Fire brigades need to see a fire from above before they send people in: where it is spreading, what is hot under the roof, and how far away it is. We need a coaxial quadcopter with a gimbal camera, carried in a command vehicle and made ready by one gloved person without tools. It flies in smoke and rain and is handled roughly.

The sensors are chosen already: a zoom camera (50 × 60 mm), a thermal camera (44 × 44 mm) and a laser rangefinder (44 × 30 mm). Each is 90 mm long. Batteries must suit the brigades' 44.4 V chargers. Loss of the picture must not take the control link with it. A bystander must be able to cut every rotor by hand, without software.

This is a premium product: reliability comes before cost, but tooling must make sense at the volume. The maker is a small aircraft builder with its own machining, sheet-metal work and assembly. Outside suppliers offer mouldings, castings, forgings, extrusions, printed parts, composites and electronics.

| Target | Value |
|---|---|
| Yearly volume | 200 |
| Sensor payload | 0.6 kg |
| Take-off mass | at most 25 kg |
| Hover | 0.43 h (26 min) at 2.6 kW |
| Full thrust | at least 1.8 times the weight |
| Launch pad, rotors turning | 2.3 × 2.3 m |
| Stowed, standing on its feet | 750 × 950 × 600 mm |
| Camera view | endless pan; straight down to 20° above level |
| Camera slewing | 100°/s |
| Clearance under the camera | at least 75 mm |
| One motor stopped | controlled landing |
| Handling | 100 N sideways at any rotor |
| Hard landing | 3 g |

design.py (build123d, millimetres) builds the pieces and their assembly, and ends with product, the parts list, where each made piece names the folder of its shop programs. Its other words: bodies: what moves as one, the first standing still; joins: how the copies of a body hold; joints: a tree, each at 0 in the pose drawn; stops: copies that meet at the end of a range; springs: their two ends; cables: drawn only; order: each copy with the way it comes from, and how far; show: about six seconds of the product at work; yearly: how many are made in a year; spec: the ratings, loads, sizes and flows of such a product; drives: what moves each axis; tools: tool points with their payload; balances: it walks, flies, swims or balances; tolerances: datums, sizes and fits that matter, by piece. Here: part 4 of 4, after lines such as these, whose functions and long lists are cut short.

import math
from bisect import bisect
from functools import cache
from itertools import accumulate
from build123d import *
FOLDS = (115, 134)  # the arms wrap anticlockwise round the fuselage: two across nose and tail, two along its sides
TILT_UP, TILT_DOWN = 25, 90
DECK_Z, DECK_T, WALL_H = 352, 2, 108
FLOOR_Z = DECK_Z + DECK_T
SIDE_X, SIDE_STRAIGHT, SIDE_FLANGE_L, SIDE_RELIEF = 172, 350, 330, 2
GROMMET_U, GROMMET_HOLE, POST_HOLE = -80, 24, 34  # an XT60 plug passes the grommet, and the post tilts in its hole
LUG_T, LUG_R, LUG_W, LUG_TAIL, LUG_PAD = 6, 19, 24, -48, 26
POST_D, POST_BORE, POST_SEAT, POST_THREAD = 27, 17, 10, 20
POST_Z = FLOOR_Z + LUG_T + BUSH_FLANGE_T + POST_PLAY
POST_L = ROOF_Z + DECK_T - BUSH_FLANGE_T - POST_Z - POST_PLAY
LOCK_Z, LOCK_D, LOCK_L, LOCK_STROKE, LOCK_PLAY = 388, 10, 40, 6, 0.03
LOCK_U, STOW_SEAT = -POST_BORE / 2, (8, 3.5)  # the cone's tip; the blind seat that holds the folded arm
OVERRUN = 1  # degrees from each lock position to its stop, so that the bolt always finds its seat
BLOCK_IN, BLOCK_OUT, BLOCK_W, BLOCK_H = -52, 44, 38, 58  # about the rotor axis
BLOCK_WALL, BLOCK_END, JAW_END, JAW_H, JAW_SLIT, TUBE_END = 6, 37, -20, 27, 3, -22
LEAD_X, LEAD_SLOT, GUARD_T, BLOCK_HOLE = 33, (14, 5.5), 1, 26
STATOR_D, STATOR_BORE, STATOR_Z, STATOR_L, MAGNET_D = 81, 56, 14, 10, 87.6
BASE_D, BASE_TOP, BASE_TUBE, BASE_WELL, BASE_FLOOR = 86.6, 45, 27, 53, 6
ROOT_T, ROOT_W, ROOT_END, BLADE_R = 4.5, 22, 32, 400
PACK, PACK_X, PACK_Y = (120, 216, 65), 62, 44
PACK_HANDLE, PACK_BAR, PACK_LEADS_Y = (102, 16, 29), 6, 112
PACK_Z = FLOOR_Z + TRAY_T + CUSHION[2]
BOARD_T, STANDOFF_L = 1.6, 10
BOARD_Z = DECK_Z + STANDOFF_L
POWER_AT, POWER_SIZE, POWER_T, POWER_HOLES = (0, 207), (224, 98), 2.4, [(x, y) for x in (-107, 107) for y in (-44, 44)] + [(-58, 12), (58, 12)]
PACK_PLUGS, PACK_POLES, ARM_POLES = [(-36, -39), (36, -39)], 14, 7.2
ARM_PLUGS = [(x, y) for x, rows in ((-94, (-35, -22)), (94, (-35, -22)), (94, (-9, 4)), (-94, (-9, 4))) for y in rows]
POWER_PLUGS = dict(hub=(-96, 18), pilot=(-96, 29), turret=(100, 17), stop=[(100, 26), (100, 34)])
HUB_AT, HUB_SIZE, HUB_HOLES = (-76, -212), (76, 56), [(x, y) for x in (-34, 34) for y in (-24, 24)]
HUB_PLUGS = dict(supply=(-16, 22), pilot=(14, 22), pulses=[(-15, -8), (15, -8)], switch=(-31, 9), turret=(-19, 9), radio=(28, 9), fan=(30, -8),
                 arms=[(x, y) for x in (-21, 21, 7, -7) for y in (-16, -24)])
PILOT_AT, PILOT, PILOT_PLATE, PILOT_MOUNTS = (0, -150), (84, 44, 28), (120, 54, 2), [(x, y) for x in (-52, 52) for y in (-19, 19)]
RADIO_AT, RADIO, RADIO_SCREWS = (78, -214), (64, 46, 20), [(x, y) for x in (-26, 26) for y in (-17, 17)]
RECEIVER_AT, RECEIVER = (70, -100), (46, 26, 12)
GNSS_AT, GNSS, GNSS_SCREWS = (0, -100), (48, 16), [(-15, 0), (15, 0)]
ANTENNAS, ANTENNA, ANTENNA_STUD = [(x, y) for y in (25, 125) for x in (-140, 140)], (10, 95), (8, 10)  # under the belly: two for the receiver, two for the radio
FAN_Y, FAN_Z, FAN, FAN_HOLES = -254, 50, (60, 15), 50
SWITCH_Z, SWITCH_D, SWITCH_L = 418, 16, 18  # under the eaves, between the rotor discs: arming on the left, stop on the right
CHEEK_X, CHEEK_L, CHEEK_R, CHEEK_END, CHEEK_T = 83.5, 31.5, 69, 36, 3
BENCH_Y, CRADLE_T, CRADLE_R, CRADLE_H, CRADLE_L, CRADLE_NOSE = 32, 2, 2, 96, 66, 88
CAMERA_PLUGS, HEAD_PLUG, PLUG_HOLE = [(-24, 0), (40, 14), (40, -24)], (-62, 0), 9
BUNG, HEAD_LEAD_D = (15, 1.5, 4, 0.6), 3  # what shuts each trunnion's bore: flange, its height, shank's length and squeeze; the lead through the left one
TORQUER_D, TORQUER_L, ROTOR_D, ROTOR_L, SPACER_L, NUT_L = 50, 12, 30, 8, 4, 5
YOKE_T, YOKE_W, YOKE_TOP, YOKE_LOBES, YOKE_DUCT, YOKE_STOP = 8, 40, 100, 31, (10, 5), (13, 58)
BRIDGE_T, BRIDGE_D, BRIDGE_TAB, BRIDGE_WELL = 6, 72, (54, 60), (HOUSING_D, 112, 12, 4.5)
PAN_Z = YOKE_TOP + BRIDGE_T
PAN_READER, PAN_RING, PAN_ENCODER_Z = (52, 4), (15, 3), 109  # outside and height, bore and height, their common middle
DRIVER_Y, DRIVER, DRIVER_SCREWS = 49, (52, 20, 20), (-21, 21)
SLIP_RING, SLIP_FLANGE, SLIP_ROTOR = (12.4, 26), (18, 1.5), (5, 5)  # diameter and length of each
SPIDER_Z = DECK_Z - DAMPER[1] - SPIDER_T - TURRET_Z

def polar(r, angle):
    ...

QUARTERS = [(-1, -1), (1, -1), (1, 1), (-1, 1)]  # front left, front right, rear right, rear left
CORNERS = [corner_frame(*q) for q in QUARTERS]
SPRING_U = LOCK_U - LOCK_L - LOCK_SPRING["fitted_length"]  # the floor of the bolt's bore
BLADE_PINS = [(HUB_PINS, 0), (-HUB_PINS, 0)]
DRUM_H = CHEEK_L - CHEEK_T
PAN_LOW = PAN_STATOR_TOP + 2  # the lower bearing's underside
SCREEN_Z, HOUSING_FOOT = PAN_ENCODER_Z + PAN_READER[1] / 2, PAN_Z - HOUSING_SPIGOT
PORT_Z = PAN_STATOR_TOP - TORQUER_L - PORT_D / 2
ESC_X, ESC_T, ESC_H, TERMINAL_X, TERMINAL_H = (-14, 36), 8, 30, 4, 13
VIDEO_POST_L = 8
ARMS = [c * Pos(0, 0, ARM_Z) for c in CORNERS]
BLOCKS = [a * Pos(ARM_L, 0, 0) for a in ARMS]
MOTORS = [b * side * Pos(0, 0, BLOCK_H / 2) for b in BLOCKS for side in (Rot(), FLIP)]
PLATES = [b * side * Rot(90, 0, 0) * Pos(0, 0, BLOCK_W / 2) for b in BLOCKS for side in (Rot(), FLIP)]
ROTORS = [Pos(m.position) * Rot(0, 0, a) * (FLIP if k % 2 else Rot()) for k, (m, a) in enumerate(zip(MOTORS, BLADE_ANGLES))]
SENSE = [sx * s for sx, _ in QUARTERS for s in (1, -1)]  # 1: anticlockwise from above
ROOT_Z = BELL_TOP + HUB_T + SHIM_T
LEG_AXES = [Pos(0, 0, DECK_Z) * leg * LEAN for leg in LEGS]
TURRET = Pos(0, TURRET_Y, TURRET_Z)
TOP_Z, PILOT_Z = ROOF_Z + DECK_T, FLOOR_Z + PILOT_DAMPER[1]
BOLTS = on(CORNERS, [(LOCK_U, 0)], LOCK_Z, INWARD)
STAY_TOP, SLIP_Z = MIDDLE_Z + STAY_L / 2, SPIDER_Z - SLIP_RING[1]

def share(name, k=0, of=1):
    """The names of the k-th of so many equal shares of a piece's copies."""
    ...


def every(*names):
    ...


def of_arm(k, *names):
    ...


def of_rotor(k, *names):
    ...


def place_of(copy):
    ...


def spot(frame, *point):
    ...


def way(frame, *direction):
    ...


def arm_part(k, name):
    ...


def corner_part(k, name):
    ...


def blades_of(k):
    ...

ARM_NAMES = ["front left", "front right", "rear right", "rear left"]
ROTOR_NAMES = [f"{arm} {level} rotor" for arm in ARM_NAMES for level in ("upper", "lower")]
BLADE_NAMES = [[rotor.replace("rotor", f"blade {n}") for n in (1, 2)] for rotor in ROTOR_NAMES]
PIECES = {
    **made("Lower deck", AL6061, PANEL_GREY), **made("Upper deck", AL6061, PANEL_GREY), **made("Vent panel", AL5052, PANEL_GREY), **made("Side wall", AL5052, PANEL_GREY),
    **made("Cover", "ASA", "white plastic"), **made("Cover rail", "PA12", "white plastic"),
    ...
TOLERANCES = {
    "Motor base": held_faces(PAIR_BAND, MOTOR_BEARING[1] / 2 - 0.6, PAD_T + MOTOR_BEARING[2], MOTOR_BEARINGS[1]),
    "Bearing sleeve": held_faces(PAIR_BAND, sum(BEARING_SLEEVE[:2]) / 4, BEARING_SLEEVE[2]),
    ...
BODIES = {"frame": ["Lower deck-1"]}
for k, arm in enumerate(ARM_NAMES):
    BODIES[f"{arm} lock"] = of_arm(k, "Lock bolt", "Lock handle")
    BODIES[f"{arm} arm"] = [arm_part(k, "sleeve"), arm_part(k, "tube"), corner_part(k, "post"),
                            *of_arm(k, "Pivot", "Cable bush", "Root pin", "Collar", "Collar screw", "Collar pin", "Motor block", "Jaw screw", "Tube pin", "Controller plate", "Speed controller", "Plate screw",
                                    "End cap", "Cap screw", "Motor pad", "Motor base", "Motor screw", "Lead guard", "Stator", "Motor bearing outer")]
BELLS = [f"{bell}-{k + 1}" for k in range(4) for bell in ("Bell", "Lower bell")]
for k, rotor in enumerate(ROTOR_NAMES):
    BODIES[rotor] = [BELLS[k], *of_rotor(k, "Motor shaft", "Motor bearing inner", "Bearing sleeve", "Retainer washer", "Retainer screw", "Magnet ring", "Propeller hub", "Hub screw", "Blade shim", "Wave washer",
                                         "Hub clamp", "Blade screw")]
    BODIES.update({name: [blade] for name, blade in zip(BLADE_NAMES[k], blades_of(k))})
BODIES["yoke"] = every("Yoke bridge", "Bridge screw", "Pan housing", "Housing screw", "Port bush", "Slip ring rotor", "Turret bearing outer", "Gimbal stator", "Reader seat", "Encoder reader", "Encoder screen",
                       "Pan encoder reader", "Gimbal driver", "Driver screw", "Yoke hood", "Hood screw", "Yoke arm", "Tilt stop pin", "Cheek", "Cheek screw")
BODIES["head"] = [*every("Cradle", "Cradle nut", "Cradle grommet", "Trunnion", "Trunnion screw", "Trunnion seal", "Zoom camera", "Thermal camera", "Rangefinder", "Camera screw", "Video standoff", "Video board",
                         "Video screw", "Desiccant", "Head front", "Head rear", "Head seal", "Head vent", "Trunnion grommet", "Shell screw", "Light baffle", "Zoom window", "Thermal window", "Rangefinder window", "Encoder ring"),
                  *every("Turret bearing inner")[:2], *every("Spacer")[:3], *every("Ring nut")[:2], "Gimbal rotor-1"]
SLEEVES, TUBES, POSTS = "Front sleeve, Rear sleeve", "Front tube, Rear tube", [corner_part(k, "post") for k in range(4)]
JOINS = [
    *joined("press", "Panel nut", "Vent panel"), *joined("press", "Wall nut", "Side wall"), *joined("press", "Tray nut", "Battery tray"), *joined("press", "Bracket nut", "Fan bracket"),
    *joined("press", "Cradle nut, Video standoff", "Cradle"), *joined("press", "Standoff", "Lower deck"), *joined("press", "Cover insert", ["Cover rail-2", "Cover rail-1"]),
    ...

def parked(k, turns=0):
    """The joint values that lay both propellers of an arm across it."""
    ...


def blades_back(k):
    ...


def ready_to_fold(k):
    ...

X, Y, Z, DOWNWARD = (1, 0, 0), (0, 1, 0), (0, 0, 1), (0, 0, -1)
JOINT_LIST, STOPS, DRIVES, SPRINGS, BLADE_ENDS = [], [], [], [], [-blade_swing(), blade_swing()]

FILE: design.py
for k, arm in enumerate(ARM_NAMES):
    lock, fold, (bolt, handle, spring), ends = f"{arm} lock", f"{arm} fold", of_arm(k, "Lock bolt", "Lock handle", "Lock spring"), [-OVERRUN, FOLDS[k % 2] + OVERRUN]
    side_arm_first = {} if k % 2 else {**ready_to_fold(k + 1), f"{ARM_NAMES[k + 1]} fold": FOLDS[1]}
    JOINT_LIST += [
        {"name": lock, "type": "slide", "on": "frame", "moves": lock, "at": spot(BOLTS[k], 0, 0, LOCK_L / 2), "axis": way(BOLTS[k], *Z), "range": [0, LOCK_STROKE]},
        {"name": fold, "type": "hinge", "on": "frame", "moves": f"{arm} arm", "at": spot(ARMS[k], 0, 0, 0), "axis": Z, "range": ends, "after": {**side_arm_first, **ready_to_fold(k)}, "holds_by": [bolt, POSTS[k]]},
    ]
    STOPS += [{"joint": fold, "at": end, "between": [POSTS[k], corner_part(k, "pillar")]} for end in ends]
    STOPS += [{"joint": lock, "at": 0, "between": [bolt, POSTS[k]]}, {"joint": lock, "at": LOCK_STROKE, "between": [handle, corner_part(k, "pillar")]}]
    SPRINGS.append({"copy": spring, "from": ["frame", spot(CORNERS[k], SPRING_U, 0, LOCK_Z)], "to": [lock, spot(BOLTS[k], 0, 0, LOCK_L)]})
for k, rotor in enumerate(ROTOR_NAMES):
    JOINT_LIST.append({"name": rotor, "type": "hinge", "on": f"{ARM_NAMES[k // 2]} arm", "moves": rotor, "at": spot(ROTORS[k], 0, 0, BASE_TOP / 2), "axis": (0, 0, SENSE[k])})
    DRIVES.append({"joint": rotor, "by": of_rotor(k, "Stator", "Magnet ring"), "rated": 1.5, "peak": 2.5, "speed": 3500 * 6, "brake": False})
    for name, blade, washer, pin in zip(BLADE_NAMES[k], blades_of(k), of_rotor(k, "Wave washer"), BLADE_PINS):
        JOINT_LIST.append({"name": name, "type": "hinge", "on": rotor, "moves": name, "at": spot(ROTORS[k], *pin, ROOT_Z + ROOT_T / 2), "axis": Z, "range": BLADE_ENDS, "holds_by": [washer, blade]})
        STOPS += [{"joint": name, "at": end, "between": [blade, f"Propeller hub-{k + 1}"]} for end in BLADE_ENDS]
JOINT_LIST += [
    {"name": "pan", "type": "hinge", "on": "frame", "moves": "yoke", "at": spot(TURRET, 0, 0, PAN_LOW), "axis": Z},
    {"name": "tilt", "type": "hinge", "on": "yoke", "moves": "head", "at": spot(TURRET, 0, 0, 0), "axis": X, "range": [-TILT_UP, TILT_DOWN]},
]
DRIVES += [{"joint": joint, "by": [f"Gimbal stator-{n}", f"Gimbal rotor-{n}"], "rated": 0.3, "peak": 0.8, "speed": 120, "brake": False} for joint, n in (("tilt", 1), ("pan", 2))]


def fit(what, direction=Z, travel=40, **more):
    """Steps that bring copies in along a direction of their own; those that come the same way share a step."""
    steps = {}
    for copy in every(*what.split(", ")) if isinstance(what, str) else what:
        steps.setdefault(tuple(way(place_of(copy), *direction)), []).append(copy)
    return [{"put": some, "from": list(side), "travel": travel, **more} for side, some in steps.items()]


def first(copy):
    return [{"put": [copy]}]


def unit(name, steps, side, travel):
    """Built aside, then brought in."""
    return [{"group": name, "steps": steps}, {"put": [f"@{name}"], "from": list(side), "travel": travel}]


def bearing(kind, n, direction, travel=20):
    return fit([f"{kind} bearing outer-{n}", f"{kind} bearing inner-{n}"], direction, travel)


def motor_steps(k):
    # Bell and magnets are balanced together before they go on
    out = way(MOTORS[k], *Z)
    core = [*first(f"Motor base-{k + 1}"), *bearing("Motor", 2 * k + 1, DOWNWARD), *fit(of_rotor(k, "Bearing sleeve")), *bearing("Motor", 2 * k + 2, Z), *fit(of_rotor(k, "Lead guard"), Z, 15),
            *fit(of_rotor(k, "Stator"), Z, 45), *fit(of_rotor(k, "Motor shaft"), Z, 55), *fit(of_rotor(k, "Retainer washer"), DOWNWARD, 10), *fit(of_rotor(k, "Retainer screw"), Z, 12)]
    bell = [*first(BELLS[k]), *fit(of_rotor(k, "Magnet ring"), DOWNWARD, 30)]
    return [*fit(of_rotor(k, "Motor pad"), Z, 10), *unit(f"motor {k + 1}", core, out, 20), *fit(of_rotor(k, "Motor screw"), Z, 60), *unit(f"bell {k + 1}", bell, out, 60),
            *fit(of_rotor(k, "Propeller hub"), Z, 10), *fit(of_rotor(k, "Hub screw"), Z, 15)]


def arm_steps(k, lean=25):
    # The loom is drawn in on the bench, small plugs first, through upper pivot, open post, sleeve and tube, and plugged in before the plates close.
    # The arm then tilts in top first, and the loom's XT60 plugs pass through upper bush and grommet; it comes out again the same way, with its loom
    out = way(ARMS[k], *X)
    lower_pivot, upper_pivot = of_arm(k, "Pivot")
    tube = [*first(f"Collar-{k + 1}"), *fit([arm_part(k, "tube")], Z, 60), *fit(of_arm(k, "Collar pin"), Z, 10)]
    steps = [*first(POSTS[k]), *fit([upper_pivot], DOWNWARD, 30), *fit(of_arm(k, "Cable bush"), Z, 45), *fit([arm_part(k, "sleeve")]), *fit(of_arm(k, "Root pin"), DOWNWARD, 10),
             *unit(f"tube {k + 1}", tube, out, 20), *fit(of_arm(k, "Collar screw")), *fit(of_arm(k, "Motor block"), X, 60), *fit(of_arm(k, "Tube pin"), Z, 15), *fit(of_arm(k, "Jaw screw"), Z, 50),
             *motor_steps(2 * k), *motor_steps(2 * k + 1)]
    for n in (2 * k, 2 * k + 1):
        steps += unit(f"controller {n + 1}", [*first(f"Controller plate-{n + 1}"), *fit(of_rotor(n, "Speed controller"), DOWNWARD, 10)], way(PLATES[n], *Z), 50)
    steps += [*fit(of_arm(k, "Plate screw"), Z, 12), *fit(of_arm(k, "End cap"), Z, 10), *fit(of_arm(k, "Cap screw"), Z, 15)]
    drop, run = polar(POST_D, lean)
    hung = {"put": [f"@arm {k + 1}"], "turn": {"at": spot(CORNERS[k], -POST_D / 2, 0, POST_Z + POST_L), "axis": way(ARMS[k], 0, -1, 0), "angle": lean},
            "path": [way(ARMS[k], run, 0, -drop), way(ARMS[k], 90, 0, 0)]}
    lug = [*first(f"Upper lug-{k + 1}"), *fit([f"Bush-{k + 5}"], Z, 15)]
    return [{"group": f"arm {k + 1}", "steps": steps}, hung, *fit([lower_pivot], DOWNWARD, 30), *unit(f"lug {k + 1}", lug, Z, 20), *fit(of_arm(k, "Pillar head screw", "Lug screw"))]


def pillar_steps(k):
    return unit(f"pillar {k + 1}", [*first(corner_part(k, "pillar")), *fit(of_arm(k, "Lock spring"), DOWNWARD, 55), *fit(of_arm(k, "Lock bolt"), DOWNWARD)], Z, 40)


def wall_steps(name, nut, k, *more):
    return unit(f"{name.lower()} {k + 1}", [*first(f"{name}-{k + 1}"), *fit(share(nut, k, 2), Z, 10), *more], Z, 130)


BUSHES, WALL_FIXINGS = every("Bush"), (share("Wall screw", 0, 2), share("Wall screw", 1, 2))
UPPER_DECK = [*first("Upper deck-1"), *fit("Lug nut", Z, 10), *fit("Cover latch", DOWNWARD, 15), *fit("Latch nut", Z, 10), *fit(every("Grommet")[:4], Z, 10), *fit("Satellite receiver, Cover seal", Z, 10),
              *fit("Satellite screw")]
ON_PANELS = [[*fit(["Filter-1"], Z, 20), *fit("Stay leaf", (0, -1, 0), 10)], fit(["Filter-2"], Z, 20)]
ON_SIDES = [[*fit(switch, Z, 25), *fit([f"Switch nut-{k + 1}"], Z, 25)] for k, switch in enumerate(("Arming switch", "Stop button"))]
FUSELAGE = [
    *first("Lower deck-1"), *fit("Standoff", DOWNWARD, 15), *fit(["Grommet-5"], Z, 10), *fit("Antenna", DOWNWARD, 15), *fit("Antenna nut"),
    {"put": every("Lower lug"), "from": Z, "travel": 20}, *fit(BUSHES[:4], Z, 15), *fit("Leg socket", DOWNWARD), *fit("Socket screw"),
    *[step for k in range(4) for step in pillar_steps(k)],
    *fit("Pillar foot screw, Toe screw"), *fit("Lock handle", DOWNWARD, 50), *fit("Turret damper", DOWNWARD, 20), *fit("Damper screw"),
    *unit("tray", [*first("Battery tray-1"), *fit("Tray nut"), *fit("Cushion")], Z, 120),
    *unit("fan", [*first("Fan bracket-1"), *fit("Bracket nut", Z, 8), *fit("Fan"), *fit("Fan screw")], Z, 120),
    *fit("Pilot mount, Radio, Receiver"), *fit("Floor screw"), *fit("Pilot plate"), *fit("Pilot screw"), *fit("Flight controller"), *fit("Power board, Hub board"), *fit("Board screw"),
    *[step for k in range(2) for step in wall_steps("Vent panel", "Panel nut", k, *ON_PANELS[k]) + wall_steps("Side wall", "Wall nut", k, *ON_SIDES[k])],
    *fit(WALL_FIXINGS[0]), *unit("upper deck", UPPER_DECK, Z, 30), *fit(WALL_FIXINGS[1]), *fit("Stay rod", Z, 130), *fit("Stay nut", Z, 10),
    *[step for k in range(4) for step in unit(f"leg {k + 1}", [*first(f"Leg tube-{k + 1}"), *fit(of_arm(k, "Foot"), DOWNWARD, 20)], way(LEG_AXES[k], *DOWNWARD), 35)], *fit("Leg clamp screw", Z, 20),
]
FACE = [*first("Head front-1"), *fit("Zoom window", DOWNWARD, 70),
        *unit("baffle", [*first("Light baffle-1"), *fit("Thermal window, Rangefinder window", DOWNWARD, 10)], (0, -1, 0), 45)]
# The slip ring's rotor hangs free and is turned by its leads, which are laid in the bridge's well as the pan unit goes on
PAN_UNIT = [*first("Pan housing-1"), *fit("Port bush", Z, 10), *bearing("Turret", 3, DOWNWARD, 35), *fit("Bearing spacer", Z, 15), *bearing("Turret", 4, Z), *fit("Pan shaft", Z, 45), *fit(["Spacer-4"], DOWNWARD, 30),
            *fit(["Gimbal stator-2"], DOWNWARD, 30), *fit(["Gimbal rotor-2"], DOWNWARD, 30), *fit(["Ring nut-3"], Z, 20), *fit("Encoder screen", DOWNWARD, 15),
            *fit("Pan encoder ring, Pan encoder reader", DOWNWARD, 15), *fit("Slip ring body, Slip ring rotor")]

TURRET_STEPS = [
    *first("Cradle-1"), *fit("Cradle nut", Z, 8), *fit("Cradle grommet", Z, 8), *fit("Video standoff", DOWNWARD, 12),
    *[step for n, side, bung in ((1, X, "Head vent"), (2, (-1, 0, 0), "Trunnion grommet"))
      for step in unit(f"trunnion {n}", [*first(f"Trunnion-{n}"), *fit([f"Trunnion seal-{n}"], DOWNWARD, 10), *fit(bung, Z, 10)], side, 10)], *fit("Trunnion screw"),
    *fit("Zoom camera, Thermal camera, Rangefinder", Z, 80), *fit("Camera screw"), *fit("Video board"), *fit("Video screw"), *fit("Desiccant"),
    *unit("face", FACE, (0, -1, 0), 110), *unit("back", [*first("Head rear-1"), *fit("Head seal", (0, -1, 0), 10)], Y, 110), *fit("Shell screw"),
    *unit("right yoke arm", [*first("Yoke arm-1"), *bearing("Turret", 1, Z, 35), *fit(["Gimbal stator-1"]), *fit("Tilt stop pin", DOWNWARD, 15)], X, 40),
    *unit("left yoke arm", [*first("Yoke arm-2"), *bearing("Turret", 2, Z, 35), *fit("Reader seat"), *fit("Encoder reader")], (-1, 0, 0), 40),
    *fit(["Spacer-1", "Spacer-2"]), *fit(["Gimbal rotor-1", "Encoder ring-1"]), *fit(["Spacer-3"]), *fit(["Ring nut-1", "Ring nut-2"]),
    *fit("Yoke bridge"), *fit("Bridge screw"), *unit("pan unit", PAN_UNIT, Z, 20), *fit("Housing screw", Z, 50), *fit("Gimbal driver"), *fit("Driver screw"), *fit("Cheek"), *fit("Cheek screw"),
    *fit("Yoke hood", Z, 60), *fit("Hood screw"), *fit("Damper plate"), *fit("Pan shaft screw"), *fit("Turret bush", Z, 15),
]
ORDER = [
    *FUSELAGE, *[step for k in range(4) for step in arm_steps(k)], *unit("turret", TURRET_STEPS, DOWNWARD, 40), *fit("Turret screw", Z, 15),
    *fit("Blade shim", Z, 10), *[{"put": blades_of(k), "from": way(ROTORS[k], *Z), "travel": 20} for k in range(8)], *fit("Wave washer", Z, 10), *fit("Hub clamp", Z, 10), *fit("Blade screw", Z, 15),
    *fit("Battery", Z, 140), {"put": every("Battery strap"), "in_place": "threaded"},
    *unit("cover", [*first("Cover-1"), *fit("Cover rail", DOWNWARD, 30), *fit("Cover insert", Z, 15), *fit("Ball stud", DOWNWARD, 15)], Z, 80),
]


def cable(d, colour, *legs):
    """A cable along corners, given as (body, points), which it rounds at three and a half diameters or more."""
    route = [(body, Vector(p)) for body, points in legs for p in points]
    runs = [(b - a) for (_, a), (_, b) in zip(route, route[1:])]
    through = [(route[0][0], route[0][1], runs[0])]
    for (body, p), before, after in zip(route[1:], runs, runs[1:]):
        reach = min(max(3.6 * d * math.tan(math.radians(before.get_angle(after)) / 2), 2 * d), (p - through[-1][1]).length - 0.2, after.length - 0.2)
        through += [(body, p - before.normalized() * reach, before), (body, p + after.normalized() * reach, after)]
    through.append((route[-1][0], route[-1][1], runs[-1]))
    return {"d": d, "finish": f"{colour} rubber", "through": [[body, [round(v, 2) for v in p], [round(v, 4) for v in run.normalized()]] for body, p, run in through]}


def socket(board, plug, dx=0):
    return board[0] + plug[0] + dx, board[1] + plug[1], BOARD_Z + (POWER_T if board == POWER_AT else BOARD_T)


def above(point, z):
    return point[0], point[1], z


def jumper(d, colour, a, b, z):
    """Up from one socket, across at the height z, and down into the other."""
    return cable(d, colour, ("frame", [a, above(a, z), above(b, z), b]))


def arm_cable(k, d, colour, start, level, lane, rise, across, end):
    """From a socket along the fuselage, over the upper lug, down the hollow post and out through the arm to a speed controller."""
    corner, side = CORNERS[k], QUARTERS[k][0]
    foot, over = spot(corner, GROMMET_U - rise, across, level), TOP_Z + LUG_T + 6 + rise
    run = [above(start, level)] + ([(side * lane, start[1], level), (side * lane, foot[1] - math.copysign(45, foot[1]), level)] if start[1] * foot[1] < 0 else [])
    tip = [spot(BLOCKS[k], TUBE_END, across, rise), spot(BLOCKS[k], TERMINAL_X - 8, *end), spot(BLOCKS[k], TERMINAL_X, *end)]
    return cable(d, colour, ("frame", [start, *run, foot, spot(corner, GROMMET_U - rise, across, over), spot(corner, 1 + rise, across, over)]),
                 (f"{ARM_NAMES[k]} arm", [spot(ARMS[k], 1 + rise, across, rise), *tip]))


def in_turret(body, *points):
    return body, [spot(TURRET, *p) for p in points]


def down_the_yoke(side, y, plug_y):
    """From the gimbal driver over the bridge and into the duct of one yoke arm."""
    duct, z = side * (CHEEK_X + YOKE_T - 2.5), PAN_Z + 4
    return [(side * DRIVER[0] / 2, plug_y, z), (side * (46 + y), plug_y, z), (side * (46 + y), y, z), (duct, y, z), (duct, y, 42)]


GROOVE_Z = PAN_Z - BRIDGE_WELL[3] + 1.6


def out_of_the_well(side):
    """From under the pan housing to one end of the gimbal driver."""
    z = PAN_Z + DRIVER[2] / 2
    return [(side * 38, 0, GROOVE_Z), (side * 53, 0, z), (side * 40, DRIVER_Y + 5, z), (side * DRIVER[0] / 2, DRIVER_Y + 5, z)]


# Rails
#   44.4 V: two packs in parallel, each with a 150 A QS8-S plug on 8 AWG; 59 A hovering, 211 A with every motor at its peak. On the power board
#   fourteen 3 W shunts (0.5 W each at the peak) measure the current, and eight MOSFETs in the return switch all that follows.
#   44.4 V 3 A: a fused outlet of the power board, through four and four ways of the slip ring to the gimbal driver.
#   12 V 3 A: converter on the power board, through the hub board to radio and fan.
#   5 V 3 A, twice: two converters, one through the hub board and one straight to the flight controller's two inputs; it feeds the receivers.
# Loads
#   Each rotor motor (26 A peak): its own 60 A controller in the motor block, by three 16 AWG phase leads; the controller has a 14 AWG silicone pair
#   from its own XT60 plug and 40 A fuse on the power board, and a signal lead from its own plug on the hub board. No brakes and no encoders.
#   Pan and tilt motors (15 W each, 107 W at the peak, one at a time) and their encoders: the gimbal driver in the yoke hood, one cable each.
#   Cameras and rangefinder: the video board, which one cable through the left trunnion feeds with 12 V from the gimbal driver; its Ethernet
#   runs back through the slip ring's other four ways and the hub board to the radio.
#   Stop button: the main switch too. Its two contacts, each on its own lead, feed the MOSFETs' gates; pressed, it cuts every drive without software.
#   Arming switch: a momentary input of the flight controller, through the hub board; it is read on the ground only, so a broken lead stops nothing.
#   Receiver and radio: two coaxial leads each, to the dipoles under the belly. They work in different bands, so that the video can't drown the control link.
# On each board, plugs of one series and size have one pin-out, so that no lead fits a socket that would harm it.
CABLES = []
for k in range(4):
    for n, s in enumerate((-1, 1)):  # the upper motor's controller, then the lower's
        for pole, colour in ((1, "red"), (-1, "black")):
            start, level = socket(POWER_AT, ARM_PLUGS[2 * k + n], -QUARTERS[k][0] * pole * ARM_POLES / 2), 396 + 7 * n + 1.75 * pole + 15 * (k > 1)
            CABLES.append(arm_cable(k, 3.2, colour, start, level, 148, 1.7 * pole, 1.7 * s, (5 * s, 4 * pole)))
        start = socket(HUB_AT, HUB_PLUGS["arms"][2 * k + n])
        CABLES.append(arm_cable(k, 2, "white", start, 432 + 5 * (k % 2) + 10 * (k > 1) + 2.2 * n, 140, 0, 4.4 * s, (8 * s, 0)))
for k, motor in enumerate(MOTORS):
    for y, colour in ((-3, "yellow"), (0, "blue"), (3, "orange")):
        plug = (TERMINAL_H - BLOCK_H) / 2
        route = [(LEAD_X, y, STATOR_Z - 3.5), (LEAD_X, y, -5), (LEAD_X, y - 6, plug + 4), (LEAD_X, y - 6, plug)]
        CABLES.append(cable(2.4, colour, (f"{ARM_NAMES[k // 2]} arm", [spot(motor, *p) for p in route])))
for plug, inward in zip(PACK_PLUGS, (1, -1)):
    for pole, colour in ((1, "red"), (-1, "black")):
        end, top = socket(POWER_AT, plug, inward * pole * PACK_POLES / 2), PACK_Z + PACK[2]
        CABLES.append(jumper(6, colour, (end[0], PACK_LEADS_Y, top), end, top + 23))

SUPPLY = socket(POWER_AT, POWER_PLUGS["hub"]), socket(HUB_AT, HUB_PLUGS["supply"]), socket(POWER_AT, POWER_PLUGS["pilot"])
PILOT_TOP, RADIO_TOP, RECEIVER_TOP = PILOT_Z + PILOT_PLATE[2] + PILOT[2], FLOOR_Z + RADIO[2], FLOOR_Z + RECEIVER[2]
ON_PILOT = [(PILOT_AT[0] + x, PILOT_AT[1] + y, PILOT_TOP) for x, y in ((-32, 2), (-32, -12), (30, 10), (30, -10), (0, 12), (-18, -12), (-32, 14))]
TURRET_FEED, SLIP_LEADS = socket(POWER_AT, POWER_PLUGS["turret"]), [spot(TURRET, x, 0, SPIDER_Z) for x in (-2.5, 2.5)]
GNSS_PLUG, SWITCH_X, SWITCH_LANE = (0, GNSS_AT[1] - GNSS[0] / 2, TOP_Z + 4), SIDE_X - SWITCH_L, 144
CABLES += [
    cable(4, "grey", ("frame", [SUPPLY[0], above(SUPPLY[0], 388), (-135, SUPPLY[0][1], 388), (-135, -160, 388), above(SUPPLY[1], 388), SUPPLY[1]])),
    cable(3, "grey", ("frame", [SUPPLY[2], above(SUPPLY[2], 426), (-130, SUPPLY[2][1], 426), (-130, ON_PILOT[6][1], 426), above(ON_PILOT[6], 426), ON_PILOT[6]])),
    jumper(3, "grey", socket(HUB_AT, HUB_PLUGS["pilot"]), ON_PILOT[0], 414),
    *[jumper(3, "white", socket(HUB_AT, plug), end, 410) for plug, end in zip(HUB_PLUGS["pulses"], (ON_PILOT[1], ON_PILOT[5]))],
    jumper(3, "grey", (*RECEIVER_AT, RECEIVER_TOP), ON_PILOT[2], 410),
    jumper(2, "grey", (RADIO_AT[0] - 10, RADIO_AT[1] + 12, RADIO_TOP), ON_PILOT[3], 408),
    jumper(3, "grey", socket(HUB_AT, HUB_PLUGS["radio"]), (RADIO_AT[0] - 22, RADIO_AT[1], RADIO_TOP), 392),
    jumper(3, "black", socket(HUB_AT, HUB_PLUGS["turret"]), SLIP_LEADS[0], 420),
    cable(3, "red", ("frame", [TURRET_FEED, above(TURRET_FEED, 388), (135, TURRET_FEED[1], 388), (135, -78, 388), (25, -78, 388), above(SLIP_LEADS[1], 388), SLIP_LEADS[1]])),
    cable(2, "grey", ("frame", [ON_PILOT[4], above(ON_PILOT[4], GNSS_PLUG[2]), GNSS_PLUG])),
]
for n, (s, colour) in enumerate(((-1, "red"), (1, "black"))):
    fan, plug = (-FAN[0] / 2, FAN_Y + 9 + s, FLOOR_Z + FAN_Z), socket(HUB_AT, HUB_PLUGS["fan"], s)
    arming, stop, high, low = socket(HUB_AT, HUB_PLUGS["switch"], s), socket(POWER_AT, POWER_PLUGS["stop"][n]), SWITCH_Z + 3 * s, 379 + 2 * s
    CABLES += [
        cable(1.4, colour, ("frame", [plug, above(plug, fan[2]), (fan[0] - 10, *fan[1:]), fan])),
        cable(1.4, colour, ("frame", [(-SWITCH_X, 0, high), (-SWITCH_LANE, 0, high), (-SWITCH_LANE, -150, high), above(arming, high), arming])),
        cable(2, "yellow", ("frame", [(SWITCH_X, 0, high), (SWITCH_LANE, 0, high), (SWITCH_LANE, 145 + 2 * s, high), (SWITCH_LANE, 145 + 2 * s, low), (SWITCH_LANE, stop[1], low), above(stop, low), stop])),
    ]
    for antenna, end, y, z in ((ANTENNAS[n], (RECEIVER_AT[0] + 15 * s, RECEIVER_AT[1], RECEIVER_TOP), -83, 377), (ANTENNAS[n + 2], (RADIO_AT[0] + 14 + 8 * s, RADIO_AT[1], RADIO_TOP), -118, 384)):
        CABLES.append(cable(2, "black", ("frame", [above(antenna, DECK_Z + ANTENNA_STUD[1]), above(antenna, z), (antenna[0], y, z), (end[0], y, z), above(end, z), end])))
DRUM_X, LOOP_X = CHEEK_X + YOKE_T, CHEEK_X + DRUM_H - 2
CABLES += [
    cable(3, "black", in_turret("yoke", (0, 0, SLIP_Z - SLIP_ROTOR[1]), (0, 0, GROOVE_Z), *out_of_the_well(1))),
    cable(2, "grey", in_turret("yoke", (-ROTOR_D / 2 - 2, 0, SCREEN_Z - PAN_READER[1]), (-23, 0, GROOVE_Z), *out_of_the_well(-1))),
    cable(3, "grey", in_turret("yoke", (0, DRIVER_Y - DRIVER[1] / 2, PORT_Z), (0, TORQUER_D / 2 - 3, PORT_Z), (0, ROTOR_D / 2 + 2, PORT_Z + 0.6))),
    cable(3, "grey", in_turret("yoke", *down_the_yoke(1, 3, DRIVER_Y - 4), (DRUM_X + 5, 3, 31), (DRUM_X + 5, 3, TORQUER_D / 2 - 0.2))),
    cable(2, "grey", in_turret("yoke", *down_the_yoke(-1, -2.5, DRIVER_Y - 4), (-DRUM_X - 1.5, -2.5, 31), (-DRUM_X - 1.5, -2.5, TORQUER_D / 2 - 0.1))),
    cable(HEAD_LEAD_D, "black", in_turret("yoke", *down_the_yoke(-1, 2, DRIVER_Y + 3)[:-1], (2.5 - DRUM_X, 2, 44), (-LOOP_X, 0, 20), (-LOOP_X, 0, 0)),
          in_turret("head", (HEAD_PLUG[0], 0, 0), (HEAD_PLUG[0], BENCH_Y + VIDEO_POST_L, HEAD_PLUG[1]))),
    *[cable(3, "grey", in_turret("head", (x, BENCH_Y, z), (x, BENCH_Y + VIDEO_POST_L, z))) for x, z in CAMERA_PLUGS],
]


def spun(turns):
    return {rotor: 360 * turns for rotor in ROTOR_NAMES}


def all_arms(joint, value, arms=ARM_NAMES):
    return {f"{arm} {joint}": value for arm in arms}


PARKED = {rotor: value for k in range(4) for rotor, value in parked(k, 11).items()}
BLADES_BACK = {blade: angle for k in range(4) for blade, angle in blades_back(k).items()}
product = {
    "name": "Coaxial X8 observation multirotor with camera turret",
    "yearly": 200,
    "pieces": PIECES,
    "bodies": BODIES,
    "joins": JOINS,
    "joints": JOINT_LIST,
    "stops": STOPS,
    "springs": SPRINGS,
    "drives": DRIVES,
    "tools": [{"on": "Cradle-1", "at": spot(TURRET, 0, 0, 0), "payload_kg": 0.6}],
    "balances": True,
    "order": ORDER,
    "cables": CABLES,
    "tolerances": TOLERANCES,
    "show": [
        {"move": {**spun(2), "pan": -50, "tilt": -TILT_UP}, "seconds": 0.9},
        {"move": {**spun(6), "pan": 70, "tilt": 35}, "seconds": 1.3, "steady": True},
        {"move": {**spun(9), "pan": 130, "tilt": TILT_DOWN}, "seconds": 1, "steady": True},
        {"move": {**PARKED, "pan": 0, "tilt": 0}, "seconds": 1.1},
        {"move": {**BLADES_BACK, **all_arms("lock", LOCK_STROKE)}, "seconds": 0.7},
        {"move": all_arms("fold", FOLDS[1], ARM_NAMES[1::2]), "seconds": 0.9},
        {"move": all_arms("fold", FOLDS[0], ARM_NAMES[::2]), "seconds": 0.9},
        {"move": all_arms("lock", POST_D / 2 + LOCK_U - STOW_SEAT[1]), "seconds": 0.2},
    ],
    # The loads are one arm's full thrust, at 3,500 rpm, and a hand's 100 N at the motors against the fold's lock or stop
    "spec": {"grams": 19000, "volts": 44.4, "watts": 2600, "run_hours": 0.43,
             "loads": [{"on": "Motor block-3", "newtons": 110, "way": Z, "at": spot(BLOCKS[2], 0, 0, 0)}, {"joint": "front left fold", "newton_metres": 40}]},
}
